**Kick-off memo: Earth-imaging satellite**

A national survey agency's crop, forest and water services rely on unbroken pictures of the land, and its present satellite is ageing. We are to build its successor, an unmanned Earth-imaging satellite, at one craft a year. Nobody can repair it, so this is a premium product and reliability outweighs cost.

- **Orbit:** 900 km, near-polar, 103 minutes, with up to 35 in shadow. Passes are mid-morning, so the sun stands about 35 degrees out of the orbit plane.
- **Pictures:** a strip at least 165 km wide, in four visible and near-infrared bands with lines no more than 90 m apart. One thermal band, whose detectors need 110 K or colder. Finer frame pictures of the same strip.
- **Pointing:** straight down within 1 degree, on all three axes.
- **Power:** 460 W from the sun, a 24.5 V bus, and 250 W through the longest shadow.
- **Electronics:** twelve boxes 165 wide, 306 high and 203 mm deep, and eight batteries half as high. Each must come out without dismantling the structure. Keep them at 5 to 35 °C.
- **Life:** two years.
- **Launch mass:** 1,050 kg at most.
- **Launcher:** V-band joint 1,448 mm across. Below it is a clear well 1,400 mm across and 750 mm deep; above it, 1.8 m across and 3.2 m high.
- **Launch loads:** 8 g along the axis with 2 g across; 12 g on anything that unfolds in orbit.
- **Ground handling:** the craft hangs upright from a crane on shackles with 16 mm pins. Whatever unfolds must also do so there, under gravity.

The maker is a space-systems house with machining, sheet metal, welding, moulding, composites, printing, electronics and clean assembly, and suppliers of castings, forgings, optics and flight units.

The designer's answer:

**What the orbit and launcher demand**

Three needs pull apart. The instruments must face Earth, the solar cells must follow the sun, and everything must fit a narrow fairing. At 900 km the ground passes at about 6.5 km/s. A strip 165 km wide needs a view of about 5.2 degrees to each side. The sun circles the craft once per orbit, or 3.5 degrees a minute.

**A ring, a truss and a head**

The electronics boxes go in a ring of 18 bays between two 10 mm decks and slide in from outside. A stack of shelves would bury the inner boxes. Instruments hang under the lower deck, in the launcher's well, where nothing blocks their view.

The solar shafts sit high, at 2,335 mm above the craft's lowest point, so that panels 2,380 mm long clear the upper deck. Six struts carry the attitude housing there. A closed cone of 1 mm sheet would weigh about 7.5 kg; six 32 x 1.5 mm tubes weigh 2.4 kg and leave the deck open. I allow 150 kg for the head with its panels. At 8 g each strut takes 2.1 kN, and 2 g across adds about 3 kN. A strut buckles at π² x 69,000 x 16,750 / 1,160² = 8.5 kN.

**Finding 4.4 m² of sun**

Plain silicon cells give about 104 W/m² when new, so 460 W needs 4.4 m². But they lose some 4% a year in low orbit, which would leave 460 x 0.96² = 424 W after two years. I therefore pay for cells of 125 W/m², which leave 125 x 4.4 x 0.96² = 507 W. Cells on the ring and housing would show the sun under 0.7 m². Two panels of 2.2 m² each give that area, but unfolded they would reach far outside the fairing. Each therefore folds along its long edge, and the two meet beside the housing.

A flat wing would face the sun 35 degrees off and lose 18% of its power. Opening each panel to a 33 degree cant recovers nearly all of it. The panels are 0.3 mm aluminium skins bonded on honeycomb. One hinge locates each panel and three float by 3 mm, because 1,165 mm of aluminium grows 2.7 mm over 100 K.

**Turning and opening the panels**

Gravity on the ground sets the drive torque. Halfway open, a panel with its latches, about 10.4 kg, hangs 0.53 m from the shaft: 10.4 x 9.81 x 0.53 = 54 N·m. A 0.13 N·m stepper works through a 100:1 strain wave reducer and a 15:115 gear pair. At 70% efficiency that gives just under 70 N·m, and I rate the drive at 68. The tip bearing of the pinion then carries about 900 N. The 50 mm shaft runs in two preloaded bearings; at 12 g I estimate 5.4 kN on the outer one, rated 12 kN static. There is no brake: in orbit the stepper's detent holds through 767:1, and on the ground the motor stays powered. A power cut there could swing a panel into someone, so each shaft needs a removable ground brake that closes when power fails, rated for twice the 54 N·m. The model below still lacks this brake and the new place of the crane lugs, named in the check, and both hold up its release.

The fold line is vertical when the craft hangs, so its 50 N·m gear motor lifts nothing. At its 75 N·m peak the stop pin, 56 mm out, takes 1.3 kN. A spring plunger then locks the panel.

**One cut frees nine latches**

Separate release nuts would need nine successful firings. Instead, one 2.5 mm line holds nine sprung bolts down, and one cutter with two cartridges parts it. Each spring pushes with 31 N, so the line carries 280 N, or 57 MPa. The bolts stand 7.5 mm deep and rise 12 mm. Shoes on a deck rest carry the folded panels' weight.

**Sweeping the strip**

A 230 x 330 mm mirror rocks ±2.9 degrees and swings the view ±5.8, which covers 183 km. Each cycle takes 73 ms and paints six lines, 79 m apart. Reversing the mirror in 3.7 ms takes 0.012 kg·m² x 6.1 rad/s / 0.0037 s = 20 N·m on average. A motor of that size would be heavy and hot, so steel spring bumpers turn the mirror round and a 0.5 N·m voice coil restores the losses. Two years means 860 million cycles. Greased ball bearings would wear in one short arc, so the mirror hangs on flexure pivots.

The telescope has a 229 mm aperture and a 430 stainless tube, which grows less than half as much as aluminium. At the sun shield's mouth the swung beam reaches 158 mm from the centre, inside a 163.5 mm half-length.

One frame camera covering the whole strip would halve the detail. Two, tilted 2.7 degrees outward, cover 185 km side by side.

**Cold without a coolant**

A stored coolant runs out, and a mechanical cooler shakes the optics. The thermal detectors sit on a 100 mm black patch facing space, which radiates 45 mW at 100 K. Two stages of glass-epoxy standoffs hold heat back. A mirror-lined door protects the cooler at launch and, once open 95 degrees, hides the Earth. The 3.3 kg door needs 3.3 x 9.81 x 0.29 = 9.4 N·m on the ground, and its motor gives 12.

**Pointing and warmth**

Four reaction wheels of 0.05 N·m each steer the craft; sunlight on the panels disturbs it by only some 0.04 mN·m. Gas jets unload them. The two roll wheels carry prisms and so scan the horizon too.

Sixteen bays have four polished louver blades each, opened by bimetal spirals between 15 and 25 °C. The other two hold the power modules. Four M3 screws hold each louver set on the separators, from the front. Screws through the decks would lie under the bonded deck blanket, and in four bays under a thruster or the wideband amplifier, so that those boxes couldn't come out. A set weighs 0.7 kg, and 12 g pulls only 85 N on its four screws. The deck and housing blankets are 3 mm felt and the underside covers 3 mm polycarbonate.

**Making one**

No casting or moulding tool pays back on one craft. Decks, walls and webs are laser-cut 6061 plate, drilled in jigs. Fittings are milled, and round parts turned. The repeated separators, blades and sleeves are sawn from extruded lengths. Cones and dishes are spun, which asks for round, open shapes. The covers are vacuum-formed with 1.5 degrees of draft. Small hollow fairings are printed in PA12. Batteries, motors, bearings, lenses, telescope mirrors, tanks, thrusters and radio units are bought.

**Wiring and order of work**

Each panel's 125 x 2.2 = 275 W, or 9.8 A at 28 V, crosses the fold, enters the hollow shaft and passes 10 A slip rings. One ring would have next to nothing to spare, so two rings and two terminals share each pole. The harness runs down the truss to a loom on the upper deck. Loops behind the boxes let each be plugged in outside its bay. Two antenna leads come up through the lower deck, and without their loops they would end at least 60 mm short.

The ring is built on the lower deck, the instruments are hung, the upper deck closes it, and the bays are loaded. The attitude housing is built and tested aside, then pinned on the truss. Covers, antennas and door follow, then the panels and the latch line.

**Check against the brief**

- Strip of 165 km: met, 183 km. Lines within 90 m: met, 79 m. Four bands: met, 24 fibres for six lines in each.
- Finer frames; pointing within 1 degree: to be tested.
- Detectors at 110 K: estimated 100 K, to be tested.
- 460 W: 2 x 275 W when new, but not yet shown after two years. The 507 W leaves out losses in diodes, wires and hot cells, which must be worked out; the cells' ageing is to be tested. 24.5 V: twelve 2 A regulators give 25.2 V unloaded and 24.1 V at 460 W; the agency must say what tolerance it allows.
- Shadow: met; 146 Wh from 1,008 Wh of batteries.
- Boxes removable: met for all twenty. Each slides out once the four front screws of its louver set and its own screws are out. In one bay the louver guard must come off first, and in another the beacon's arm.
- 5 to 35 °C: the heat balance must be worked out, then tested. Two-year life: to be tested.
- Mass: 953 kg budgeted against 1,050, under a tenth to spare; only weighing can settle it.
- V-band joint: met, 2 x 724 = 1,448 mm.
- Well: depth met, 666 mm of 750. At 697.5 mm in radius only 2.5 mm remains at the side, so launch sway must be measured and added to the tolerances; if they take more, the outermost pieces must move inward.
- Fairing: met, 1.56 m across and 2.86 m high.
- Launch loads: strut tubes and shaft bearings hold by calculation, 5.1 kN against 8.5 and 5.4 against 12. The struts' M8 end screws, in single shear, and the latches and hinges must still be worked out; the whole craft is to be tested.
- Crane: the 16 mm pins fit the lugs' 20 mm eyes. On the ring each lug takes 3.1 kN, but its strength isn't worked out. Their new place, named below, is still to be proved.
- Unfolding on the crane: missed for the panels. The drives are strong enough, 68 N·m against 54 and 12 against 9.4, but the opening panels would strike two of the three slings. They can open with the craft standing on its launcher ring. The lugs must move to the housing's four corner posts, inside the panels' sweep, and the roof shade off one of them. Posts, floor, truss and their screws must be worked out and proof-loaded for the whole weight on only two slings, 953 x 9.81 / 2 = 4.7 kN each.

My weak spots are the felt, a poor insulator in vacuum beside layered metallised film; gas given off by felt and polycarbonate; the steel telescope tube's focus shift with temperature; and a single drive motor per panel. Before release the felt must give way to such film, the polycarbonate pass an outgassing test or be replaced, the focus shift be worked out, and each drive motor get a second winding. Cost is not worked out.

design.py (build123d, millimetres) builds the pieces and their assembly, and ends with product, the parts list, where each made piece names the folder of its shop programs. Its other words: bodies: what moves as one, the first standing still; joins: how the copies of a body hold; joints: a tree, each at 0 in the pose drawn; stops: copies that meet at the end of a range; couples: gears, screws, belts and cables; followers: pushed along until they touch; springs: their two ends; cables: drawn only; order: each copy with the way it comes from, and how far; show: about six seconds of the product at work; stands: false if it is held, hung or bolted down; yearly: how many are made in a year; spec: the ratings, loads, sizes and flows of such a product; drives: what moves each axis; balances: it walks, flies, swims or balances. Part 1 of 8:

FILE: design.py
"""Z is yaw (Earth lies below), x is roll, y is pitch."""

import functools
import math
from contextlib import contextmanager

from build123d import *


# ---------------------------------------------------------------- standard parts
PITCH = {3: 0.5, 4: 0.7, 5: 0.8, 6: 1, 8: 1.25}
CLEARANCE = {2.9: 3.4, 3: 3.4, 4: 4.5, 5: 5.5, 6: 6.6, 8: 9}
CAP_HEAD = {3: 5.5, 4: 7, 5: 8.5, 6: 10, 8: 13}
SUNK_HEAD, BUTTON_HEAD, PILOT = 2.24, 1.9, 2.2  # heads in diameters; pilot hole of a 2.9 tapping screw
LEAD_IN, BOND, PRESS = 0.5, 0.05, 0.02  # chamfer; bond line and a bearing's interference on a diameter
K5 = {10: 0.006, 20: 0.01}  # a ground journal's interference in a small bearing
SPACER_D, SPACER_L = 6, 8
THIN_NUT = {5: (8, 2.5), 6: (10, 3.2), 8: (13, 4), 10: (16, 5)}  # across flats, height
DOUBLER_W, DOUBLER_T, GROMMET_WALL = 9, 5, 1  # doublers are bonded behind thin shells and carry their threads
FILM_T, FILM_GAP, FILM_HOLE_D = 3, 2, 10
THERMAL_WASHER = (4.3, 12, 4)  # skirts and top cone stand on glass-epoxy, so that they aren't cooling fins

# ---------------------------------------------------------------- sensory ring
BAYS = 18
BAY_ANGLE = 360 / BAYS
RIM_Z, RIM_H, RIM_R, RIM_BORE_R = 666, 16, 724, 700  # launcher face for a 57 inch V-band; the bore pilots on the adapter's lip
RIM_FLANGE, RIM_LIP, RIM_RAMP = 8, 4, 15  # the band's shoes ride on the ramp: its depth, its thickness at the tip, its angle
RIM_SECTION = [(RIM_BORE_R, 0), (RIM_R, 0), (RIM_R, RIM_LIP), (RIM_R - RIM_FLANGE, RIM_LIP + RIM_FLANGE * math.tan(math.radians(RIM_RAMP))), (RIM_R - RIM_FLANGE, RIM_H), (RIM_BORE_R, RIM_H)]
DECK_T, BAY_H, LOWER_R, UPPER_R = 10, 308, 722, 750
LOWER_Z = RIM_Z + RIM_H
BAY_Z = LOWER_Z + DECK_T
UPPER_Z = BAY_Z + BAY_H
DECK_Z = UPPER_Z + DECK_T
UPPER_FLAT = UPPER_R * math.cos(math.radians(BAY_ANGLE / 2))
PORT_INNER_R, PORT_OUTER_R = 535, 708  # the separators' screws
SEAT = 681  # from the yaw axis to the modules' seats
SEPARATOR_WING = [(673, 84), (SEAT, 84), (SEAT, 115), (711, 115)]  # out from the axis, across the bay
SEPARATOR_WEB = [(525, 7), (545, 7), (549, 3), (670, 3)]
BEAM_L, BEAM_W, BEAM_T, BEAM_SCREWS, BEAM_PORT_Z = 620, 40, 8, (-270, 0, 270), 278
BEAMS = [(-310, 0), (-100, 0), (305, 180)]  # x of the web, turn
LOOM_HOLE_R, LOOM_HOLE_D, LOOM_R, LOOM_D = 464, 18, 436, 20
SLACK_R, SLACK_W = 448, 66  # behind each module its lead hangs in a loop, so that it is plugged in outside its bay
DROP_HOLE_D, RISER_R, RISER_ANGLES = 26, 610, (1.3, 38.7, 221.3, 258.7)  # risers pass both decks beside a separator
TANK_WINDOW_D = 300
DECK_BLANKET_R = 735  # it ends under the skirts

MODULE_W, MODULE_H, MODULE_L, EAR_W, EAR_T = 165, 152, 203, 216, 4
MODULE_STEP = MODULE_H + 2
MODULE_SCREW_W, MODULE_SCREW_H = 192, 84
SLEEVE_WALL, SLEEVE_BOSS, BACK_T = 3, 11, 4
SLEEVE_L = MODULE_L - EAR_T - BACK_T
CARD_W, CARD_L, CARD_T, CARD_LEVELS = 158.4, SLEEVE_L - 1, 1.6, (-52, -12, 28)
CARD_PLUG_Y = CARD_L / 2 - 10
PLUG_WINDOW, PLUG_WINDOW_UP = (120, 24), 8  # from 4 under each card to 20 over it, for a Micro-Fit plug and its latch
WEDGE_LOCK, CARD_GUIDE = (5, 180, 5), (6, 3)  # wedge locks press the cards' edges on the guides, which take their heat
TEST_CAP_D, TEST_CAP_AT = 22, (102, -64)
PORT_D, PORT_PLATE_W, PORT_PLATE_T, PORT_HOLE_STEP = 90, 228, 10, 21
PORT_BAYS, BATTERY_BAYS = (210, 250), (30, 70, 110, 350)
UNIT_BAYS = {"Radio unit": (130, 290, 310, 330), "Data unit": (10, 150, 170, 190), "Payload electronics unit": (50, 90, 230, 270)}
LOUVER_BAYS = [a for a in range(10, 360, 20) if a not in PORT_BAYS]
BLADES, BLADE_STEP, BLADE_R, BLADE_T, BLADE_BOSS, AXLE_D = 4, 57, 715, 1.2, 5.6, 3
RAIL_T, RAIL_OUT, RAIL_COVER_T = 8, 10, 1  # the spirals lie in pockets under the lower rail, shut off from sun and space by a cover
RAIL_IN = BLADE_R - SEAT - EAR_T  # the rail bears on the module's face, and so has its temperature
RAIL_EAR_T, RAIL_SCREW_SIDE = 4, 5.5  # its ears are screwed on the separators' noses from the front, so far beside their middle planes
LOUVER_OPEN, LOUVER_STOP, LOUVER_STOP_H, AXLE_POINT = 90, 14, 3, 1.3
BLADE_L, AXLE_L = BAY_H - 2 * RAIL_T - 2, BAY_H - RAIL_COVER_T - 1
SPIRAL_D, SPIRAL_H, SPIRAL_T = 16, 5, 0.15
SPIRAL_ARCS = 3

SKIRT_R, SKIRT_W, SKIRT_T, SKIRT_FOOT, SKIRT_TOP, SKIRT_LOW, SKIRT_TALL = 722, 238, 1.5, 16, 60, 112, 180
SKIRT_BAYS = {"Low skirt panel": (110, 130, 150, 210, 230, 310), "Tall skirt panel": (30, 50, 70, 270, 350), "Slotted skirt panel": (250,), "Ported skirt panel": (10, 90)}
SKIRT_SLOT, SKIRT_SLOT_AT, SKIRT_SCREW_W = (170, 38), (22, 80), 190
SKIRT_PORT, SKIRT_PORT_AT = (40, 32), (-50, 30)  # for a thruster's nozzle
SCREEN_BAY, SKIRT_WINDOW, SKIRT_WINDOW_AT, SCREEN_LAP, SCREEN_T = 290, (218, 150), (0, 95), 6, 0.5
HOOD_BASE, HOOD_TOP, HOOD_H, PRINT_WALL, HOOD_VENT_D = (150, 100), (100, 44), 44, 2, 5
HOODS = [(230, -22, 60), (270, -14, 78), (310, -30, 60)]  # bay, across, height
GUARD_BAY, GUARD_AT, GUARD_W, GUARD_H, GUARD_GRID, GUARD_BAR = 230, -52, 100, 276, (3, 12), 3
GUARD_T, GUARD_LEG, STAY_D = 3, 8, 8  # stays prop the lower ends of guard and shield
SHIELD_BAY, CELL_SHIELD_AT, CELL_SHIELD_W, CELL_PORT_D, CELL_PORT_DOWN = 210, 46, 128, 84, 150
WHIP_BAY, WHIP_AT, WHIP_BAR, WHIP_L = 330, -82, (26, 244, 16), 130
WHIP_SPIGOT_D, WHIP_BUSH, WHIP_BUSH_FLANGE, WHIP_LEAD_IN = 8, (12, 9), (16, 3), 12
HOIST_ANGLES, HOIST_T, HOIST_FOOT, HOIST_EYE_D = (0, 120, 240), 12, 28, 20
HOIST_HEEL_R, HOIST_FOOT_W, HOIST_SCREWS = 660, 44, [(PORT_OUTER_R, 0), (681, -14), (681, 14)]  # into a separator
HOIST_EYE = (756, 0, 100)  # outside the skirts, with room for the 35 cheeks of a shackle with a 16 pin
HOIST_OUTLINE = [(HOIST_HEEL_R, 0), (748, 0), (748, 50, 6), (776, 78), (776, 120, 18), (720, 120, 18), (720, HOIST_FOOT, 5.5), (HOIST_HEEL_R, HOIST_FOOT)]

# ---------------------------------------------------------------- units on the decks
RECORDER, RECORDER_XS = (150, 600, 290), (22, 182)
DECK_UNIT, DECK_UNIT_SPOTS = (150, 200, 170), {"Switching unit": [(325, angle) for angle in (0, 90, 180, 270)], "Telemetry recorder": [(575, 70), (575, 290)], "Relay receiver": [(575, 26)]}
CENTRE_UNIT, CENTRE_UNIT_XS = (100, 280, 290), {"Camera electronics": -365, "Scanner multiplexer": 365}
CONTROL_UNIT, CONTROL_UNIT_X = (170, 260, 80), -150
UNIT_FOOT, UNIT_FOOT_T = 20, 5
TANK_R, TANK_FLANGE_R, TANK_SCREW_R = 210, 235, 223
AMPLIFIER, AMPLIFIER_BAY, AMPLIFIER_R = (150, 200, 470), 330, 642
AMPLIFIER_COVER, BOX_WALL, AMPLIFIER_COVER_Z, AMPLIFIER_BOSSES = (165, 250, 476), 3, 14, (120, 170)  # the leads pass under the cover
THRUSTER_ANGLES, THRUSTER_R, CUTTER_H, CUTTER_BLADE_Z = (6, 86, 186), 690, 60, 52
SUN_SENSOR_ANGLE, SUN_SENSOR = 200, (134, 84, 40)
ATTITUDE_SENSOR_AT, ATTITUDE_SENSOR = (532, -362, -25), (70, 76, 190)
UMBILICAL_AT, UMBILICAL = (-218, -545, 75), (70, 70, 108)
SWITCH_AT, SWITCH = (-618, -262, 25), (44, 50, 50)

# ---------------------------------------------------------------- truss and attitude housing
SHAFT_Z = 2335
HOUSING_L, HOUSING_W, HOUSING_H, HOUSING_CORNER_R, FLOOR_T, WALL_T = 600, 552, 370, 40, 8, 5
FLOOR_Z, WALL_H = SHAFT_Z - HOUSING_H / 2, HOUSING_H - 2 * FLOOR_T
SIDE_WALL_T, WALL_EDGE_SCREW_XS = 12, (-150, -50, 50, 150)  # the side walls carry the paddles, and are screwed to floor and roof too
POST_EAR, POST_EAR_T, POST_PORT, WALL_SCREW_IN, WALL_SCREW_ZS = 16, 8, 21, 9, (-150, 150)
TRUSS_R, TRUSS_ANGLES, TRUSS_TOP, TRUSS_FOOT, TRUSS_PIN_H = 285, (60, 180, 300), 45, 425, 22
STRUT_D, STRUT_WALL, PLUG_L, PLUG_SPIGOT, EYE_REACH, EYE_W = 32, 1.5, 40, 15, 28, 12
STRUT_VENT_D = 8 - PITCH[8]  # the tap drill runs through each plug, and vents the tube as it is welded
STRUT_RISE = FLOOR_Z - DECK_Z - 2 * TRUSS_PIN_H
STRUT_SPAN = math.hypot(TRUSS_FOOT - TRUSS_TOP, STRUT_RISE)
STRUT_L = STRUT_SPAN - 2 * (EYE_REACH + PLUG_L)
FITTING_H, FOOT_FROM, FOOT_TO, LUG_L, LUG_W = 38, 455, 535, 130, 30
FOOT_SCREWS, LUG_SCREW_STEP = [(468, -28), (468, 28), (522, 0)], 40
TOP_CONE = [(0, 280), (70, 280), (215, THERMAL_WASHER[2] + 1.5), (240, THERMAL_WASHER[2] + 1.5)]  # radius, height of the outside; under it the roof is the housing's radiator
TOP_CONE_T, TOP_CONE_SCREW_R, GAS_TANK_R, GAS_TANK_SCREW_R, COMMAND_ANTENNA_H, COMMAND_SCREW_R = 1.5, 229, 105, 116, 200, 57
JET_AT, ROLL_JET_AT = (270, 150), (120, 250)  # the first fire along x, for pitch and yaw, the second along y
FLOOR_HOLE_D, ROOF_HOLE_D = 48, 14  # for looms and gas lines
SHADE_AT, SHADE_W = (215, -280), 60
SHADE_OUTLINE = [(-56, 0), (60, 0), (48, 56), (-18, 20), (-56, 118)]  # along x, up from the roof
WALL_BLANKET_H, ROOF_BLANKET_X, ROOF_BLANKET_W = HOUSING_H - 2, 160, 496
HEATER, HEATER_AT = (100, 80, 1), (10, 100)  # with 60 W inside, the blanketed housing settles at 12 C, and the heater holds it at 15

# ---------------------------------------------------------------- reaction wheels
WHEEL_R, WHEEL_SCREW_R, WHEEL_BASE_T, WHEEL_FLANGE_T, WHEEL_SPIGOT_R = 85, 80.5, 6, 5, 74
WHEEL_BEARING, WHEEL_BEARING_ZS = (20, 32, 7), (40, 53)
SMALL_JOURNAL_R = (WHEEL_BEARING[0] + K5[WHEEL_BEARING[0]]) / 2
WHEEL_JOURNAL_R, FLYWHEEL_SEAT_R = (WHEEL_BEARING[0] - 0.01) / 2, (WHEEL_BEARING[1] - 0.01) / 2  # the standing rings slide on, and the turning ones are pressed
WHEEL_STATOR_Z, WHEEL_STACK, WHEEL_STATOR_BORE, WHEEL_STATOR_D, WHEEL_ROTOR_D = 14, 12, 40, 80, 92
WHEEL_LEAD_R, WHEEL_LEAD_HOLE_D, WHEEL_WALL_HOLE_D, POST_SCREW_R, POST_PLUG_L = 31, 8, 76, 16.5, 10
WHEEL_BASE = [(12, 0), (WHEEL_R, 0), (WHEEL_R, 6), (WHEEL_SPIGOT_R, 6), (WHEEL_SPIGOT_R, 9), (72.2, 9), (72.2, 12.4), (WHEEL_SPIGOT_R, 12.4), (WHEEL_SPIGOT_R, 16), (69.5, 16), (69.5, 6), (12, 6)]
WHEEL_THREAD, WHEEL_THREAD_PITCH, WHEEL_RELIEF_ZS, POST_TOP = 16, 1, (59.5, 61.5), 66
WHEEL_POST = [(5, 0), (11.975, 0), (11.975, 6), (23, 6), (23, 14), (19.975, 14), (19.975, 26), (11.5, 26), (11.5, 40), (WHEEL_JOURNAL_R, 40), (WHEEL_JOURNAL_R, WHEEL_RELIEF_ZS[0]),
              *[(7.2, z) for z in WHEEL_RELIEF_ZS], (WHEEL_THREAD / 2, WHEEL_RELIEF_ZS[1]), (WHEEL_THREAD / 2, POST_TOP), (5, POST_TOP)]
POST_JOURNALS = [(2 * WHEEL_JOURNAL_R, WHEEL_BEARING_ZS[0], WHEEL_RELIEF_ZS[0])]  # ground
FLYWHEEL = [(46, 10), (67.5, 10), (67.5, 40), (21, 40), (21, 71), (18, 71), (18, 68), (FLYWHEEL_SEAT_R, 68), (FLYWHEEL_SEAT_R, 53), (14.5, 53), (14.5, 47), (FLYWHEEL_SEAT_R, 47), (FLYWHEEL_SEAT_R, 34), (43, 34), (43, 26), (46, 26)]
WHEEL_CASE = [(74.05, 6), (WHEEL_R, 6), (WHEEL_R, 11), (76.5, 11), (76.5, 47), (28, 47), (28, 84), (20, 84), (20, 81), (18, 81), (18, 79), (25, 79), (25, 44), (74.05, 44)]
COLLAR_Z, COLLAR_PIN_R = WHEEL_BEARING_ZS[1] + WHEEL_BEARING[2], 10.75  # the collar is a nut for a pin spanner, and clamps both inner rings on the post's shoulder
WHEEL_COLLAR = [(0, COLLAR_Z), (11.5, COLLAR_Z), (11.5, COLLAR_Z + 1), (13.5, COLLAR_Z + 1), (13.5, POST_TOP), (0, POST_TOP)]
WHEEL_SPACER = (20.1, 23, WHEEL_BEARING_ZS[1] - WHEEL_BEARING_ZS[0] - WHEEL_BEARING[2])  # it is lapped until the pair has 60 N of preload, so the rotor has no end play
WINDOW_D, WINDOW_Z, WINDOW_T, PRISM_D, PRISM_Z, BOLOMETER_L, O_RING_Z = 40, 81, 3, 36, 68, 16, 10.7
PRISM_T, PRISM_WEDGE = 6.5, 12  # germanium bends the beam 44 degrees off the axis; the horizon begins at 29
PITCH_WHEEL_X, YAW_WHEEL_X = -157, 170

# ---------------------------------------------------------------- paddle drives
GEAR_MODULE, PINION_TEETH, GEAR_TEETH, GEAR_SHIFT, BACKLASH, REDUCER_RATIO = 1, 15, 115, 0.3, 0.08, 100
GEAR_CENTRES = GEAR_MODULE * (PINION_TEETH + GEAR_TEETH) / 2
ARRAY_SHAFT_D, ARRAY_SHAFT_BORE, SLIP_RING_BORE, SLIP_RING_D, SLIP_RING_L, SLIP_RING_Z = 50, 38, 54, 98, 70, 2
MAIN_BEARING, OUTER_BEARING, MAIN_BEARING_ZS, SHAFT_END_Z = (50, 66, 8), (50, 72, 12), (-44, 102), 224  # at 12 g the stowed paddle puts 2.8 kN on the inner one and 5.4 kN on the outer
PINION_BEARING_Z, TIP_BEARING, LID_T = -48, (10, 22, 6), 10
TIP_RELIEF = (17, 0.3)  # in the lid, behind the bearing's inner ring: diameter, depth
TIP_JOURNAL_R = (TIP_BEARING[0] + K5[TIP_BEARING[0]]) / 2
CASE_Z, CASE_FLOOR_Z, CASE_R, CASE_NOSE_R, CASE_POCKET_R, CASE_SCREW_R = -50, -36, 70, 36, 60, 65
GEAR_Z, GEAR_W, PINION_Z, PINION_W = -24, 12, -25, 14
GEAR_HUB = [(25.03, -36), (27, -36), (27, -34), (35, -34), (35, GEAR_Z), (35, GEAR_Z + GEAR_W), (25.03, GEAR_Z + GEAR_W)]
SHAFT_SEAT_D, SHAFT_END_D = ARRAY_SHAFT_D + PRESS, ARRAY_SHAFT_D - 0.04  # the outer bearing slides over the end to its seat
OUTER_Z = MAIN_BEARING_ZS[1]
OUTER_TOP = OUTER_Z + OUTER_BEARING[2]
ARRAY_JOURNALS = [(SHAFT_SEAT_D, -44, -12), (SHAFT_SEAT_D, OUTER_Z, OUTER_TOP + 1), (SHAFT_END_D, OUTER_TOP + 1, SHAFT_END_Z)]  # ground
ARRAY_SHAFT = [(19, -44), (SHAFT_SEAT_D / 2, -44), (SHAFT_SEAT_D / 2, -12), (27, -12), (27, OUTER_Z), (SHAFT_SEAT_D / 2, OUTER_Z), (SHAFT_SEAT_D / 2, OUTER_TOP + 1),
               (SHAFT_END_D / 2, OUTER_TOP + 1), (SHAFT_END_D / 2, SHAFT_END_Z), (19, SHAFT_END_Z)]
DOWEL_D, DOWEL_L = 4, 12
SHIM, RING_FLOAT = (72.2, 96, 0.5), 0.25  # under the cap's flange: each leaf peeled lets the spigot push the sliding outer ring further in, until the bearings have 400 N of preload
PINION_SHAFT = [(0, -61), (5.49, -61), (5.49, -58), (13.6, -58), (13.6, -50), (11.5, -50), (11.5, -48), (SMALL_JOURNAL_R, -48), (SMALL_JOURNAL_R, -41), (6.25, -41), (6.25, PINION_Z), (6.25, -LID_T), (TIP_JOURNAL_R, -LID_T), (TIP_JOURNAL_R, -4.2), (0, -4.2)]
PINION_JOURNALS = [(2 * SMALL_JOURNAL_R, PINION_BEARING_Z, PINION_BEARING_Z + WHEEL_BEARING[2]), (2 * TIP_JOURNAL_R, -LID_T, PINION_SHAFT[-1][1])]  # ground after hardening
KEY, KEY_DEPTH, KEY_ZS, LEAD_HOLE_Z = (8, 20, 5), 3, (-23.5, SHAFT_END_Z - 15), 88
SNOUT_HOLE_D, SHAFT_HOLE_D, SLEEVE_GROMMET_L = 12, 14, 6
SLIP_RING_SOCKET_Z = SLIP_RING_Z + SLIP_RING_L / 2  # the standing leads plug into the brushes' side, clear of those that turn
HUB_KEYWAY_R = ARRAY_SHAFT_D / 2 + KEY[2] - KEY_DEPTH + 0.2
SNOUT_D, SNOUT_FLANGE_R, SNOUT_FLANGE_T, SNOUT_RECESS, SNOUT_END = 112, 78, 10, 3, OUTER_TOP + 4  # its flange is screwed on the side wall, and its spigot centres the gear case
SNOUT = [(49, 0.5 - SNOUT_RECESS), (55.95, 0.5 - SNOUT_RECESS), (55.95, SIDE_WALL_T), (SNOUT_FLANGE_R, SIDE_WALL_T), (SNOUT_FLANGE_R, SIDE_WALL_T + SNOUT_FLANGE_T), (58, SIDE_WALL_T + SNOUT_FLANGE_T),
         (55.95, SIDE_WALL_T + SNOUT_FLANGE_T + 4), (55.95, OUTER_Z + 4), (SHIM[1] / 2, SNOUT_END), (36.01, SNOUT_END), (36.01, OUTER_Z - RING_FLOAT), (33, OUTER_Z - RING_FLOAT), (33, OUTER_Z - 3), (49, OUTER_Z - 3)]  # with 27 of room for the slip ring's leads
SNOUT_SCREW_R, CAP_SCREW_R, CAP_FLANGE_Z, CAP_FLANGE_T = 68, 42, SNOUT_END + SHIM[2], 6
BEARING_CAP = [(32.5, OUTER_TOP), (35.95, OUTER_TOP), *[(r, CAP_FLANGE_Z + z) for r, z in ((35.95, 0), (SHIM[1] / 2, 0), (SHIM[1] / 2, CAP_FLANGE_T), (35, CAP_FLANGE_T), (35, 10), (31, 10), (31, 3), (26, 3))],
               (26, OUTER_TOP + 2), (32.5, OUTER_TOP + 2)]
SEAL, SEAL_Z = (50, 62, 7), CAP_FLANGE_Z + 3
SPLINE_D, SPLINE_W, SPLINE_SCREW_R, SPLINE_PITCH_D, SPLINE_Z = 60, 6.5, 27, 43.2, -79.4  # strain wave cup set, size 17
CUP_L, CUP_BOSS_D, CUP_BOSS_T, CUP_SCREW_R, WAVE_HUB_D, WAVE_HUB_H = 21.4, 27.2, 3.6, 9.5, 18.8, 11.1
REDUCER_SPACER = [(23, SPLINE_Z), (30.02, SPLINE_Z), (30.02, SPLINE_Z - 3), (33, SPLINE_Z - 3), (33, CASE_Z), (24.98, CASE_Z), (24.98, CASE_Z + 1.8), (23, CASE_Z + 1.8)]
MOTOR_Z, MOTOR_PLATE_T, MOTOR_TURN = -100, 4, 30  # the reducer's screws pass the motor's flat sides
MOTOR_ADAPTER = [(23, MOTOR_Z + MOTOR_PLATE_T), (30.02, MOTOR_Z + MOTOR_PLATE_T), (30.02, MOTOR_Z + 1.5), (33, MOTOR_Z + 1.5), (33, SPLINE_Z - 3.5), (30.02, SPLINE_Z - 3.5), (30.02, SPLINE_Z - SPLINE_W), (23, SPLINE_Z - SPLINE_W)]
STEPPER_W, STEPPER_L, ENCODER_D, ENCODER_L, STEPPER_SHAFT_L, STEPPER_HOLES = 42, 32, 36, 14, 24, 31  # NEMA 17
MOTOR_SHAFT_D, MOTOR_FLAT, MOTOR_BOSS_D = 5, 2, 22
POT_D, POT_L, POT_SCREW_R, POT_FLANGE_T, POT_SHAFT_D = 30, 22, 19.5, 2, 6
DRIVE_LOOM_AT = (0, -100)
DRIVE_CARD, DRIVE_CARD_SCREWS, DRIVE_CARD_X = (150, 100), (138, 88), -135
DRIVE_PLUGS = {"stepper": (-48, -42), "wheel A": (-12, -42), "wheel B": (24, -42), "motor": (52, -42), "bus": (-42, 42), "monitor": (14, 42), "pot": (42, 42)}

# ---------------------------------------------------------------- paddles
ROOT_Y, ROOT_W, ROOT_T, ROOT_HALF, ROOT_NECK, ROOT_TIP, ROOT_RIM, ROOT_RIB, ROOT_SKIN = 490, 196, 16, 975, 130, 20, 18, 4, 2
ROOT_RIBS = (190, 320, 450, 585, 720)
HINGE_X, HINGE_DROP = 218, 14  # the fold line, from the root's clamp face and middle plane
STOWED, CANT = 135.5, 33
PANEL_FROM, PANEL_W, PANEL_HALF, PANEL_CREASE, PANEL_CORNER = 14, 965, 1190, 955, (330, 215)
PANEL_Z, PANEL_T, PANEL_TIP_T, SKIN_T, CELL_T = 4, 18, 9, 0.3, 0.5
PANEL_TO, BACK_Z = PANEL_FROM + PANEL_W, PANEL_Z + PANEL_T
TAPER = math.degrees(math.atan((PANEL_T - PANEL_TIP_T) / (PANEL_HALF - PANEL_CREASE)))
PANEL_NOTCH, ROOT_NOTCH = (54, -34, 184), 60  # for the fold motor: depth, from, to; depth
HINGE_YS, HINGE_W, LEAF_W, KNUCKLE_R, PIN_D, STRAP_T = (-925, -240, 240, 925), 36, 18, 7, 6, 5
LOCATING_HINGE_Y, HINGE_PLAY, HINGE_FLOAT = 240, 0.1, 3  # one hinge locates the panel, and the others let it grow in the sun
INSERT_ROOM, POST_HOLE_D = 3, 4  # the skin's holes are so much wider than their screws, for inserts that stray 2 in 2 m; the spacers stand on narrower ones
LEAF_SCREW_XS, ARM_SCREW_XS, FORK_BASE, FORK_SCREW_STEP = (36, 60), (64, 112), 8, 9
MOTOR_CAN_D, BRACKET_FOOT, BRACKET_SCREW_D, BRACKET_SCREW_YS = 36, (11, 32), 6, (-31, -14, 3)
BRACKET_END, BRACKET_SEAT_T, ROOT_NOTCH_R = BRACKET_SCREW_YS[0] - 8, 24, 7  # the root's rim is thicker where the bracket's screws go in
FOLD_MOTOR_D, FOLD_MOTOR_L, FOLD_MOTOR_Y, FOLD_BOSS_D, FOLD_SCREW_R, FOLD_SHAFT_D, FOLD_SHAFT_L = 62, 140, 20, 40, 26, 14, 34
FOLD_KEY, FOLD_BRACKET_T, ARM_W, ARM_T, ARM_HUB_R, LATCH_DISC_R, LATCH_DISC_T = 5, 8, 23, 14, 14, 48, 8
FOLD_KEYWAY_R = FOLD_SHAFT_D / 2 + 2.3
LATCH_R, LATCH_ANGLE, LATCH_PIN_D, PLUNGER_D, PLUNGER_PITCH, PLUNGER_L = 39, 133, 6, 10, 1, 26  # angles are the arm's own
PLUNGER_NUT = (12, 3)  # across flats and height: it locks the plunger, and is narrow enough to turn beside the motor
STOP_R, STOP_ANGLE, STOP_PIN, STOP_LUG_R = 56, 106, (10, 22), 62  # a lug on the arm meets a pin in the bracket
CLAMP_L, CLAMP_FLANGE_T, CLAMP_CAP_L, CLAMP_SCREW_YS, CLAMP_GAP, PINCH_Y = 35, 12, 21, (-68, -50, 50, 68), 1.5, 35
CLAMP_FLANGE, CLAMP_SADDLE, CLAMP_CAP = [(34, 20, 10), (9, 78, 6)], [(0, 42), (-16, 42), (-34, 20, 10)], [(CLAMP_GAP, 42), (16, 42), (16, 28, 4), (32, 12, 10)]
EYE_YS = (-1130, -910, -525, -125, 0, 125, 525, 910, 1130)  # nine latches bolt the stowed paddles' edges together
LATCH_HEEL, LATCH_NOSE, LATCH_W, LATCH_DROP, LATCH_FOOT_T, LATCH_SCREW_STEP, LATCH_SCREW_X = -39, 32, 34, 17, 4, 20, -21
BOLT_D, BOLT_L, BOLT_HEAD, BOLT_STROKE, BOLT_X = 6, 60, (10, 2), 12, 25  # an ISO 2341 pin, which stands 7.5 deep in the other paddle's eye
BOLT_Z = -(ROOT_Y + HINGE_X + (PANEL_TO + BOLT_X) * math.cos(math.radians(STOWED))) / math.sin(math.radians(STOWED)) - BACK_Z  # midway between the paddles
DOG_T, DOG_OUTLINE, LINE_D, LINE_OFFSET = 8, (-6.5, 15.8, -7, 5.5), 2.5, 11.3  # a dog clamps each bolt to the line, which passes the first paddle only
JAW_Y, JAW_BACK = 9, 7
JAW_GAP = DOG_T + BOLT_STROKE
LATCH_SIDE = [(LATCH_HEEL, -LATCH_W / 2), (LATCH_NOSE, -LATCH_W / 2), (LATCH_NOSE, JAW_Y - JAW_GAP), (JAW_BACK, JAW_Y - JAW_GAP, 3.5), (JAW_BACK, JAW_Y, 3.5), (LATCH_NOSE, JAW_Y), (LATCH_NOSE, LATCH_W / 2), (LATCH_HEEL, LATCH_W / 2)]
SPRING_WIRE, SPRING_D, SPRING_COILS, SPRING_FREE, SPRING_FITTED, SPRING_Z = 1, 9, 12, 40, 18, JAW_Y + LATCH_W / 2  # 31 N on the shot bolt, 14 N on the drawn one
LACING_T, LACING_Y, LACING_PLAY = 10, -27.5, 0.3
LACING_EYE = [(LATCH_HEEL, 0), (4, 0, 5.5), (16, -LATCH_DROP, 5), (LATCH_NOSE, -LATCH_DROP, 6), (LATCH_NOSE, -3, 6), (11, LATCH_FOOT_T), (LATCH_HEEL, LATCH_FOOT_T)]
LATCH_SHIM_T = (EYE_YS[-1] - PANEL_CREASE) * math.tan(math.radians(TAPER))  # on the thinned ends, shims bring the latches into line
SHOE_X, SHOE_W, SHOE_L, SHOE_T, SHOE_SCREW_IN = PANEL_TO - 16, 24, 30, 8, 14  # the stowed paddles stand on a rest, each with a shoe against a dowel
REST_W, REST_RS, REST_FOOT_T, REST_SCREWS, LOCATING_DOWEL = 60, (620, 680, 712), 12, [(r, y) for r in (632, 662) for y in (-20, 20)], (6, 16)
REST_H = SHAFT_Z - PANEL_HALF - SHOE_T - DECK_Z
DIODE_PLATE, DIODE_PLATE_AT = (284, 118, 2), (415, -124)
TERMINAL, TERMINALS = (52, 46, 12), [(237, -106), (152, -27), (257, 123), (193, 162), (122, 170), (122, 218), (122, 266)]
WIRE_D = 4
WIRES = [  # tacked to the back, from where each comes through the skin to its terminal block
    [(854, -1162), (774, -955), (690, -735), (690, -200), (237, -200), (237, -129)],
    [(785, -527), (686, -527), (686, -204), (190, -204), (190, -27), (178, -27)],
    [(803, 940), (690, 754), (690, 232), (479, 232), (479, 37), (257, 37), (257, 100)],
    [(950, 449), (686, 390), (686, -196), (245, -196), (245, -129)],
    [(496, -1116), (489, -955), (479, -724), (479, -208), (229, -208), (229, -129)],
    [(284, -765), (475, -765), (475, -212), (186, -212), (186, -37), (178, -37)],
    [(475, 940), (475, 41), (193, 41), (193, 139)],
    [(486, 780), (153, 791), (140, 289)],
    [(483, -724), (694, -735), (694, -192), (595, -192), (595, 33), (152, 33), (152, -4)],
    [(415, 207), (483, 236), (483, 45), (203, 45), (203, 139)],
]
WIRE_HOLE_D, WIRE_HOLES = 10, [way[0] for way in WIRES[:8]]
TACK, TACK_TUNNEL, TACK_STEP, TACK_COUNT, TACK_TAPE_T = (22, 14, 6), (13, 4.5), 70, 3, 0.2  # saddles on a tape hold the main runs down
TACK_TAPES = [(x, start + k * TACK_COUNT * TACK_STEP) for x, start, count in ((690, -620, 2), (690, -70, 4), (479, -590, 2), (479, 180, 3)) for k in range(count)]
JUMPERS = [  # from the blocks through the diode strip to the block of the paddle's lead
    [(148, 266), (205, 266), (205, 185)], [(148, 218), (193, 218), (193, 185)], [(148, 170), (167, 170)], [(219, 170), (257, 170), (257, 146)],
    [(283, 123), (310, 123), (310, -70)], [(263, -106), (293, -106)], [(300, -70), (300, -17), (178, -17)], [(306, -70), (306, -12), (178, -12)],  # the last two share a pole
]
CELL_GRID = (8, 14)

# ---------------------------------------------------------------- underside covers
COVER_T, COVER_DRAFT, COVER_EDGE_R = 3, 1.5, 8
TAPE, COVER_GAP = 0.15, 0.5  # the adhesive under a taped edge; the gap at a screwed one
CLEAT_W, CLEAT_FOOT, CLEAT_H, CLEAT_T, CLEAT_SCREW_DOWN, CLEAT_HOLE_D = 22, 22, 30, 6, 22, 6.6  # the covers grow and shrink under large washers
CLEAT_SPOTS = [(0, 0, 222), (0, 0, 542), (0, 3, 32), (7, 0, 46), (6, 3, 64), (4, 0, 60), (0, 3, 282), (0, 6, 65), (0, 8, 174), (0, 10, 42), (0, 11, 107), (5, 4, 160), (5, 5, 60)]  # terrace, side, distance along it
LARGE_WASHER = (4.3, 12, 1)
COVER_Z, SHIELD_Z, DRUM_Z, PEDESTAL_Z = 205, 169, 110, 400
COVER_STEPS = [  # the height of each terrace, and its outline at the deck
    (COVER_Z, [(-312, -392), (308, -392), (308, -152), (427, -152), (427, 270), (342, 270), (342, 450), (274, 560), (274, 637), (-70, 637), (-70, 347), (-312, 347)]),
    (SHIELD_Z, [(-70, 187), (274, 187), (274, 637), (-70, 637)]),
    (PEDESTAL_Z, [(-356, -392), (-250, -392), (-250, 200), (-418, 200), (-418, -290)]),
    (430, [(-484, -262), (-380, -262), (-380, 200), (-484, 200)]),
    (470, [(-576, -262), (-450, -262), (-450, 120), (-576, 120)]),
    (PEDESTAL_Z, [(-606, -30), (-548, -30), (-520, -106), (-380, -106), (-380, 120), (-606, 120)]),
    (575, [(-664, -188), (-540, -188), (-540, -60), (-664, -60)]),
    (460, [(-398, -553), (-338, -601), (-296, -601), (-286, -490), (-244, -490), (-228, -440), (-130, -440), (-130, -300), (-398, -300)]),
    (585, [(-493, -477), (-368, -577), (-340, -500), (-340, -400), (-370, -370)]),
]
DRUM_AT, DRUM_R = (-268, 423), 122
SEAM_W, SEAM_T, SEAM_FROM, SEAM_TO, SEAM_SCREWS = 26, 1.5, -290, 380, 6
RIB_W, RIB_L, RIBS, RIB_SCREWS = 18, 170, [(-64, -271), (-64, -100), (-64, 100), (348, 100)], [(0, -70), (0, 0), (0, 70)]
SHORT_SEAMS = {"Short seam strip": (100, 4), "Wall seam strip": (170, 4), "Long seam strip": (240, 6)}  # length, screws
VENT_D, VENT_BORE, VENT_HOLE_D, VENTS = 20, 7, 10, [(-338, -518, 460), (-361, -63, PEDESTAL_Z), (-438, -161, 430)]
COVER_PATCH, COVER_PATCH_SPOTS = (210, 140, 1), [(60, -117), (100, 106)]
SHROUD_Z, SHROUD = 652, [(-84, -688), (137, -684), (364, -592), (392, -550), (-84, -550)]
SHROUD_POSTS, SHROUD_POST_D = [(-66, -668), (66, -668), (280, -592)], 12
WAVEGUIDE, WAVEGUIDE_AT = (22, 370, 12), (392, 59)

# ---------------------------------------------------------------- scanner, inside
SCANNER_CARD_AT, LAMP_D = (70, 170), 12
SCANNER_X, SCANNER_Z, SCANNER_W, SIDE_T, BULKHEAD_T = 100, 420, 260, 10, 12
SCANNER_RAIL, RAIL_BOLT_OUT, RAIL_BOLT_YS, RAIL_MIDDLE = (34, 950, 12), 17, (-375, -155, 155, 375), 125  # its feet are screwed on from below
SIDE_TOP = LOWER_Z - SCANNER_RAIL[2] - SCANNER_Z
SIDE_OUTLINE = [(-350, -150), (-310, -190), (600, -190), (600, SIDE_TOP), (-350, SIDE_TOP)]
SIDE_WINDOWS = [(-255, 40, 130, 300), (70, -40, 270, 220), (340, -90, 120, 130), (540, 190, 70, 80)]
SCANNER_SCREW_YS, BULKHEAD_H, BULKHEAD_SCREW_H = (-425, -125, 125, 425), 380, 300
AFT_Y, PRIMARY_Y, SPIDER_Y = -162, -112, 240
APERTURE, TUBE_D, TUBE_WALL, TUBE_SEAT, TUBE_PLAY, SPIDER_D, SPIDER_HUB_D, VANE_W = 229, 240, 2, 5, 0.3, 254, 100, 10
PRIMARY_HOLE, PRIMARY_T, HUB_PILOT_D, HUB_SHOULDER, HUB_SCREW_R = 64, 30, 40, 4, 25.5
SECONDARY_D, SECONDARY_HOLE, SECONDARY_T, CELL_PILOT_D, CELL_H, CELL_SCREW_R = 108, 12, 16, 20, 10, 19
FOCUS_SHIM = (4.3, 9, 0.5)  # three of them are peeled until the image is sharp and square
BAFFLE_Z, BAFFLE_BORE_R, BAFFLE_SPIGOT = HUB_SHOULDER + PRIMARY_T, 29, 10  # the fibres see 8.6 degrees through one baffle, and the other masks 9.4
PRIMARY_HUB = [(15, -5), (HUB_PILOT_D / 2 - 0.01, -5), (HUB_PILOT_D / 2 - 0.01, 0), (38, 0), (38, HUB_SHOULDER), (PRIMARY_HOLE / 2 - 0.1, HUB_SHOULDER), (PRIMARY_HOLE / 2 - 0.1, BAFFLE_Z),
               (BAFFLE_BORE_R - BOND, BAFFLE_Z), (BAFFLE_BORE_R - BOND, BAFFLE_Z + BAFFLE_SPIGOT), (15, BAFFLE_Z + BAFFLE_SPIGOT)]
PRIMARY_BAFFLE = [(BAFFLE_BORE_R, 0), (31, 0), (31, 91), (26, 91), (26, 89), (BAFFLE_BORE_R, 89)]
SECONDARY_BAFFLE = [(26.1, 0), (58.5, 0), (58.5, 45), (57, 45), (57, 4), (26.1, 4)]
SECONDARY_CELL = [(0, -6), (CELL_PILOT_D / 2 - 0.01, -6), (CELL_PILOT_D / 2 - 0.01, 0), (26, 0), (26, CELL_H), (SECONDARY_HOLE / 2 - BOND, CELL_H), (SECONDARY_HOLE / 2 - BOND, CELL_H + 12), (0, CELL_H + 12)]
FOCAL_LENGTH, FIBRE_REACH = 826, 10  # a Ritchey-Chretien of f/3.6, whose image lies on the fibre ends
PRIMARY_VERTEX = PRIMARY_Y + BULKHEAD_T - TUBE_SEAT + HUB_SHOULDER + PRIMARY_T
SECONDARY_VERTEX = SPIDER_Y + TUBE_SEAT - FOCUS_SHIM[2] - CELL_H - SECONDARY_T
MIRROR_GAP, BACK_FOCUS = SECONDARY_VERTEX - PRIMARY_VERTEX, SECONDARY_VERTEX - AFT_Y - FIBRE_REACH
MAGNIFICATION = (FOCAL_LENGTH - BACK_FOCUS) / MIRROR_GAP
PRIMARY_CURVE = (2 * FOCAL_LENGTH / MAGNIFICATION, -1 - 2 * BACK_FOCUS / MIRROR_GAP / MAGNIFICATION ** 3)  # radius at the vertex, conic constant
SECONDARY_CURVE = (-2 * BACK_FOCUS / (MAGNIFICATION - 1), -1 - 2 * (MAGNIFICATION * (2 * MAGNIFICATION - 1) + BACK_FOCUS / MIRROR_GAP) / (MAGNIFICATION - 1) ** 3)
MIRROR_Y, MIRROR_W, MIRROR_L, MIRROR_T, MIRROR_SWING = 450, 230, 330, 30, 2.9
MIRROR_SKIN, MIRROR_RIB, MIRROR_SPINE, MIRROR_RIB_X, MIRROR_RIB_YS, TRUNNION_W, TRUNNION_X = 3, 3, 8, 56, (12.5, 60, 104, 136, 158), 26, 118
PIVOT_SEAT_D, HOLDER, HOLDER_SCREWS = 12.02, (24, 52, 10), [(0, -17), (0, 17)]  # the pivots slide in, and set screws hold them
PIVOT_D, PIVOT_L, BRIDGE_Z, BRIDGE_L, BUMPER_Y, TORQUER_Y = 12, 11, 38, 290, 130, 60
BUMPER_TIP_R, BUMPER_STROKE, MIRROR_REBOUND = 3, 0.6, 0.2  # steel springs turn the mirror round in 3.7 ms, within 0.2 degrees
BUMPER_CROWN, STRIKER, STRIKER_SHANK, STRIKER_Y = 25, (8, 2), (4, 6), 132  # crowned tips strike hardened pads: 236 N make 990 MPa
BUMPER_H = BRIDGE_Z + BUMPER_CROWN - (MIRROR_T / 2 + STRIKER[1] + BUMPER_CROWN) / math.cos(math.radians(MIRROR_SWING)) - BUMPER_Y * math.tan(math.radians(MIRROR_SWING))
CHOPPER_DROP, CHOPPER_WINDOW_W, CHOPPER_WINDOW_ARC = 65, 24, 82  # open for the 33 ms of each 73 in which the mirror scans
CHOPPER = [(MOTOR_SHAFT_D / 2 + 0.01, 13), (9, 13), (9, 21), (84, 21), (84, 24), (MOTOR_SHAFT_D / 2 + 0.01, 24)]
DETECTOR, DETECTOR_UP, DETECTOR_SCREWS, RELAY_OPTICS_T = (200, 215, 175), 72, (226, 170), 28
SUN_SHIELD_W, SUN_SHIELD_L, SUN_SHIELD_T, SHIELD_PLATE, SHIELD_PLATE_T, SHIELD_PLATE_Y = 250, 330, 1.5, (312, 426), 2, 414
SHIELD_SCREWS, COLLAR_W, COLLAR_HOLES = (288, 388), 11, 12
GASKET_T = 2  # keeps stray light out
SUN_SHIELD_H = SHIELD_Z - GASKET_T - SHIELD_PLATE_T

# ---------------------------------------------------------------- cooler and its door
COOLER_X, COOLER_Y, COOLER_Z, COOLER_FRAME_T = 102, 548, 335, 10
COOLER_FOOT_Z = 88

COOLER_HALF = 245
COOLER_FRAME = [(COOLER_HALF, COOLER_FOOT_Z), (COOLER_HALF, 590), (215, 620), (110, 655, 20), (110, LOWER_Z)]
COOLER_DOWEL_XS, COOLER_MOUTH_R, COOLER_SCREW_R, COOLER_T = (-80, 80), 200, 211, 1.5
DOWEL_PROUD, DIAMOND_LAND, DIAMOND_W = 7, 1, 4  # a round dowel places the frame, and a diamond pin, with its lands across the line between them, clocks it
COOLER_DOWEL_SEATS = (LOCATING_DOWEL[0] - PRESS, LOCATING_DOWEL[0] + BOND)  # reamed; the dowel is pressed, and the pin is bonded with epoxy and turned into line before it cures
GUSSET_L, GUSSET_FOOT_Z, GUSSET_SCREW_ZS, GUSSET_BOLTS = 102, 380, (400, 480, 560), (14, 88)  # two gussets brace the frame
COOLER_CONE = [(0, 106), (46, 106), (86, 1.5), (102, 1.5)]  # with its white plate it is the first stage, at 170 K
CONE_Z, CONE_SCREW_R, RADIATOR_R, RADIATOR_T = 255, 96, 220, 3  # narrow and low, the cone shows the patch only space and the door's mirror, so that it reaches 100 K
RADIATOR_BORE_R, STANDOFF, PATCH_STANDOFF, COLD_PATCH, PATCH_SCREW_R = 88, (8, 20), (5, 20), (100, 7), 32  # each stage stands on glass-epoxy standoffs
TONGUE_W, TONGUE_ARC, TONGUE_TIP, TONGUE_SLIT = 14, 25, 3, 3  # each standoff holds the plate by a tongue of its rim, which gives as the plate shrinks
BEAM_HOLE_D, COOLER_WINDOW, COOLER_LEAD_X = 24, (20, 2, 12), 20  # the beam comes in by a filter: diameter, thickness, clear opening
BLANKET_BASE, BLANKET_TOP, BLANKET_H, BLANKET_T = (-240, 240, 92, 585), (-165, 165, 100, 540), 140, 2
DOOR_TOP_W, DOOR_FOOT_W, DOOR_H, DOOR_T, DOOR_FROM, DOOR_Z, DOOR_SKIN, DOOR_OPEN = 546, 510, 505, 10, 37, 7, 1.6, 95
DOOR_AXIS_Z, DOOR_HINGE_STEP, DOOR_SCREW_XS, DOOR_SCREW_W, DOOR_PAD_W, DOOR_PAD_T = 28, 203, (55, 89), 26, 36, 3
DOOR_SHIELD_FROM, DOOR_SHIELD_T, DOOR_POCKET_X, DOOR_POCKETS = 64, 0.5, 299, (50, 124, 8, 4)  # a mirror sheet lines the door; the pockets' steps and counts
DOOR_FLOAT = 0.6  # the driven leaf locates the door, and the forks let it shrink in the shade
DOOR_RIB = 3  # the ribs stand so close that the skin spans under 30 times its thickness
DOOR_HEEL, DOOR_SWITCH_AT, DOOR_SWITCH = (57, 8), (30, -9), (5, 25, 0.5)  # the heel ends the opening, and a switch senses it: diameter, length, pitch
DOOR_LATCH_STEP, DOOR_LATCH, DOOR_LATCH_X, DOOR_LATCH_SCREW_XS = 398, (86, 28, 3), 567, (510, 530)
DOOR_MOTOR_D, DOOR_MOTOR_L, DOOR_BOSS_D, DOOR_MOTOR_SCREW_R, DOOR_SHAFT_D, DOOR_SHAFT_L, DOOR_KEY = 42, 110, 28, 17.5, 12, 25, 4  # on the hinge line
DOOR_LEAD = (-520, COOLER_FOOT_Z + 2)  # y and z: the motor's lead runs close under the blanket, beyond the heel's swing
DOOR_BRACKET_T, DOOR_BRACKET_FOOT, DOOR_HUB_R, DRIVE_STRAP_T, DOOR_KEYWAY_R = 6, 12, 12, 8, DOOR_SHAFT_D / 2 + 1.8

# ---------------------------------------------------------------- cameras, inside
CAMERA_X, CAMERA_STEP, CAMERA_PORT_D, CAMERA_RING_D, CAMERA_RING_T, CAMERA_RING_SCREW_R = -190, 340, 165, 198, 3, 91
SPLAY = 2.7  # each camera looks outward about the middle of its port: two frames of 99 km cover 185
LENS_HOOD = [(82.5, 0), (98, 0), (98, 13), (86, 13), (78, 30), (78, 70), (74, 70), (74, 44), (64, 44), (64, 41), (82.5, 3)]  # it stands clear of the lens
LENS_D, LENS_Z, LENS_SCREWS = 132, 258, (104, 104)
TRAY, TRAY_Z, TRAY_FLOOR, TRAY_POCKET, GATE = (144, 304, 35), 440, 8, (84, 292), 32
BASEPLATE, BASEPLATE_Z, HEAD_Z, WEDGE_BORE, WEDGE_HOLE_D = (190, 650, 12), 486, 505, 60, 6.6
WEB_T, WEB_SPAN, WEB_L, WEB_END_Y, WEB_WINDOW_D, WEB_WINDOW_YS = 12, 150, 640, 312, 90, (-200, 0, 200)  # four webs make a box from the baseplate to the deck
WEB_H = LOWER_Z - BASEPLATE_Z - BASEPLATE[2]
WEB_SCREW_YS, WEB_SCREW_XS, WEB_CORNER_ZS = (-290, -195, -90, 0, 90, 195, 290), (-60, 60), (WEB_H / 4, 3 * WEB_H / 4)
VIDICON_D, VIDICON_L, VIDICON_SCREWS, VIDICON_HOLE_D, VIDICON_SHIFT = 140, 420, (112, 112), 156, 28
SHUTTER_STROKE, SHUTTER_BLADE, SHUTTER_T, SOLENOID, SOLENOID_Y, SOLENOID_AXIS = 36, (40, 55), 0.6, (26, 64, 22), 73, 12

# ---------------------------------------------------------------- antennas
DISHES, DISH_R, DISH_Z, DISH_H, DISH_T = [(401, -243), (480, 340)], 106, 145, 45, 1.5
DISH_POST_D, DISH_POST_WALL, END_PLATE_T, DISH_SCREW_R = 160, 2, 6, 42
FEED_FLANGE, FEED_BARREL, FEED_PITCH, FEED_BORE, FEED_PIN_D, FEED_Z, FEED_NUT_ROOM = (28, 3), (10, 14), 0.75, 6.6, 2, 5, 24  # 50 ohms in PTFE; a radiator is screwed on the pin
FEED_HOLE_D = FEED_BARREL[0] + 0.5
DISH_FEED = (8, 57)
DISC_RADIATOR = [(0, 0), (5, 0), (5, 24), (35, 24), (35, 26), (0, 26)]
DISC_X, DISC_R, DISC_Z, DISC_T, DISC_SCREW_R = 548, 112, 176, 3, 100
MOUNT, MOUNT_Z, MOUNT_SCREWS, BACKING_D, BACKING_T = (150, 170), 238, (60, 90), 200, 3
DISC_CUP = [(0, 56), (75, 56), (75, 6), (DISC_R, 6), (DISC_R, 0), (72, 0), (72, 52), (0, 52)]
DISH_LEAD_AT, MOUNT_LEAD_AT, COAX_HOLE_D = (-4, 41), (62, 14), 12
DIPLEXER, DIPLEXER_Z = (100, 70, 40), 450
DOME = [(0, 54), (38, 54), (98, 1.5), (110, 1.5)]
DOME_T, DOME_SCREW_R, DOME_TURN = 1.5, 105, 115
DOME_FEED = [(0, 0), (19, 0), (19, 4), (9, 4), (9, 9), (0, 9)]
RELAY_X, RELAY_Z, RELAY_PLATE_T, RELAY_HOLE_D = -485, 270, 3, 22
RELAY_PLATE = [(-142, -174, 8), (138, -91, 8), (149, 187, 8), (-128, 108, 8)]
RELAY_HOLE_GROUPS = [(56, -82), (110, -66), (110, -8), (110, 64), (111, 142), (-25, -107), (-108, -130), (-104, -40), (-100, 48), (-40, 98)]
BOOT_TOP, BOOT_FOOT, BOOT_SCREWS, RELAY_LEAD_Y = (110, 120), (150, 130), (126, 60), 12
POST_D, RELAY_POST_STEP, RELAY_TOP = 20, 48, PEDESTAL_Z - 1  # four posts pass through the covers to a pedestal inside the boot, which is only a fairing
PEDESTAL_H, PEDESTAL_ROOF_T, PEDESTAL_FLANGE_T, PEDESTAL_SCREW_R = RELAY_TOP - RELAY_Z - RELAY_PLATE_T, 8, 10, 47.5
PEDESTAL = [(40, 0), (53, 0), (53, PEDESTAL_FLANGE_T), (44, PEDESTAL_FLANGE_T), (44, PEDESTAL_H), (21, PEDESTAL_H), (21, PEDESTAL_H - PEDESTAL_ROOF_T), (40, PEDESTAL_H - PEDESTAL_ROOF_T)]
MAST = [(0, 5), (7, 5), (7, 0), (39, 0), (39, -6), (27, -8), (14, -117), (14, -154), (11, -156), (11, -243), (15, -245), (15, -266), (0, -266)]  # its spigot bushes the lead's hole
MAST_RIBS, MAST_SCREW_R, DIPOLE_D, DIPOLE_GAP = 8, 18, 6, 4
DIPOLES = [(276, -36, -251), (428, 54, -259)]  # length, turn, height under the plate; one short and one long, they run a quarter period apart


# ================================================================ sketches, patterns and holes
UP = (Align.CENTER, Align.CENTER, Align.MIN)
DOWN = (Align.CENTER, Align.CENTER, Align.MAX)
FLIP, CUT = Rot(180, 0, 0), Mode.SUBTRACT


def polar(r, angle):
    return r * math.cos(math.radians(angle)), r * math.sin(math.radians(angle))


def turned_by(point, angle):
    v = Vector(*point).rotate(Axis.Z, angle)
    return v.X, v.Y


def ring_of(r, count, start=0, centre=(0, 0)):
    return [(centre[0] + x, centre[1] + y) for x, y in (polar(r, start + k * 360 / count) for k in range(count))]


def corners(w, h, centre=(0, 0)):
    return [(centre[0] + i * w / 2, centre[1] + j * h / 2) for i in (-1, 1) for j in (-1, 1)]


def over(points, z=0):
    """Screw places on a joint face, with the heads toward +z."""
    return [Pos(x, y, z) for x, y in points]


def under(points, z=0):
    return [Pos(x, y, z) * FLIP for x, y in points]


def facing(origin, way, x=None):
    return Location(Plane(origin=origin, x_dir=x, z_dir=way))


def moved(at, places):
    return [at * place for place in places]


def within(frame, places):
    return moved(frame.inverse(), places)


def plan(places):
    return [(place.position.X, place.position.Y) for place in places]


def bay(angle, out, z=0, across=0):
    """A frame on a bay's face: x across, y up, z outward."""
    return Rot(0, 0, angle) * facing((out, across, z), (1, 0, 0), (0, 1, 0))


def outline(points, on=Plane.XY):
    """A polygon; a third number rounds that corner."""
    with BuildSketch(on) as sketch:
        Polygon(*[p[:2] for p in points], align=None)
        for p in points:
            if len(p) > 2 and p[2]:
                fillet(sketch.vertices().sort_by_distance((*p[:2], 0))[0], p[2])
    return sketch.sketch


def across(y):
    """The x-z plane at y."""
    return Plane.XZ.offset(-y)


def both_sides(half):
    return [*half, *[(-p[0], *p[1:]) for p in reversed(half)]]


def neighbours(points):
    return zip([points[-1], *points], points, [*points[1:], points[0]])


def half_section(points, edge=LEAD_IN):
    """The (radius, z) outline of a turned piece, with its square outside corners chamfered."""
    if sum(a[0] * b[1] - b[0] * a[1] for a, b, _ in neighbours(points)) < 0:
        points = points[::-1]
    broken = []
    for a, b, c in neighbours(points):
        before, after = Vector(*b) - Vector(*a), Vector(*c) - Vector(*b)
        if edge and b[0] and before.cross(after).Z > 0 and abs(before.dot(after)) < 1e-6 and min(before.length, after.length) > 2.4 * edge:
            broken += [tuple(Vector(*b) + step)[:2] for step in (before.normalized() * -edge, after.normalized() * edge)]
        else:
            broken.append(b)
    return outline(broken, Plane.XZ)


def inset(points, by):
    """The counter-clockwise polygon with each side moved inward."""
    result = []
    for a, b, c in neighbours(points):
        m, n = ((Vector(*q) - Vector(*p)).normalized().rotate(Axis.Z, 90) for p, q in ((a, b), (b, c)))
        result.append(tuple(Vector(*b) + (m + n) * by / (1 + m.dot(n)))[:2])
    return result


def folded(line, t, r, on):
    """The section of a sheet whose one face follows the line, with the metal on its left and bends of inside radius r."""
    ways = [(Vector(*b) - Vector(*a)).normalized() for a, b in zip(line, line[1:])]
    face, back = [], []
    for point, before, after in zip(line, [ways[0], *ways], [*ways, ways[-1]]):
        m, n, turn = before.rotate(Axis.Z, 90), after.rotate(Axis.Z, 90), before.cross(after).Z
        radii = (0, 0) if abs(turn) < 1e-9 else (r + t, r) if turn > 0 else (r, r + t)
        face.append((*point, radii[0]))
        back.append((*tuple(Vector(*point) + (m + n) * t / (1 + m.dot(n)))[:2], radii[1]))
    return outline([*face, *reversed(back)], on)


def eye(points, r, on):
    """An arm that runs through the points and ends in a round eye about the origin."""
    def touch(p, side):
        return polar(r, math.degrees(math.atan2(p[1], p[0]) + side * math.acos(r / math.hypot(*p[:2]))))

    with BuildSketch(on) as sketch:
        Circle(r)
        add(outline([(0, 0), touch(points[0], -1), *points, touch(points[-1], 1)]))
    return sketch.sketch


def frustum(base, top):
    """The flat-sided solid between two polygons in space."""
    sides = [[base[i - 1], base[i], top[i], top[i - 1]] for i in range(len(base))]
    return Solid(Shell([Face(Wire.make_polygon(points)) for points in (base, top, *sides)]))


def rectangle_at(x0, x1, y0, y1, z):
    return [(x0, y0, z), (x1, y0, z), (x1, y1, z), (x0, y1, z)]


def plate(sketch, t, way=(0, 0, 1), mode=Mode.ADD):
    extrude(sketch, amount=t, dir=way, mode=mode)


def block(x0, x1, y0, y1, z0, z1, r=0, mode=Mode.ADD):
    plate(outline([(x, y, r) for x, y, _ in rectangle_at(x0, x1, y0, y1, 0)], Plane.XY.offset(z0)), z1 - z0, mode=mode)


def slab(w, l, z0, z1, r=0, at=(0, 0), mode=Mode.ADD):
    block(at[0] - w / 2, at[0] + w / 2, at[1] - l / 2, at[1] + l / 2, z0, z1, r, mode)


def rounds(places, d, z0, z1, mode=Mode.ADD):
    with Locations(*[place * Pos(0, 0, z0) for place in places]):
        Cylinder(d / 2, z1 - z0, align=UP, mode=mode)


def disc(d, z0, z1, at=(0, 0)):
    rounds(over([at]), d, z0, z1)


def bore(d, z0, z1, at=(0, 0)):
    rounds(over([at]), d, z0, z1, CUT)


def holes(places, d, z0, z1):
    rounds(places, d, z0, z1, CUT)


def clearance(places, size, grip):
    holes(places, CLEARANCE[size], 0, grip)


def countersunk(places, size, grip):
    clearance(places, size, grip)
    with Locations(*[place * Pos(0, 0, grip) for place in places]):
        Cone(size / 2, SUNK_HEAD * size / 2, (SUNK_HEAD - 1) * size / 2, align=DOWN, mode=CUT)


def tapped(places, size, depth, blind=True):
    """A thread under the joint face; a blind one is drilled three pitches deeper."""
    holes(places, size, -depth, 0)
    if blind:
        holes(places, size - PITCH[size], -depth - 3 * PITCH[size], -depth)


def spun(line, t):
    """A spun shell under the (radius, z) line of its outside, which starts on the axis."""
    revolve(folded(line[::-1], t, 3 * t, Plane.XZ), Axis.Z)
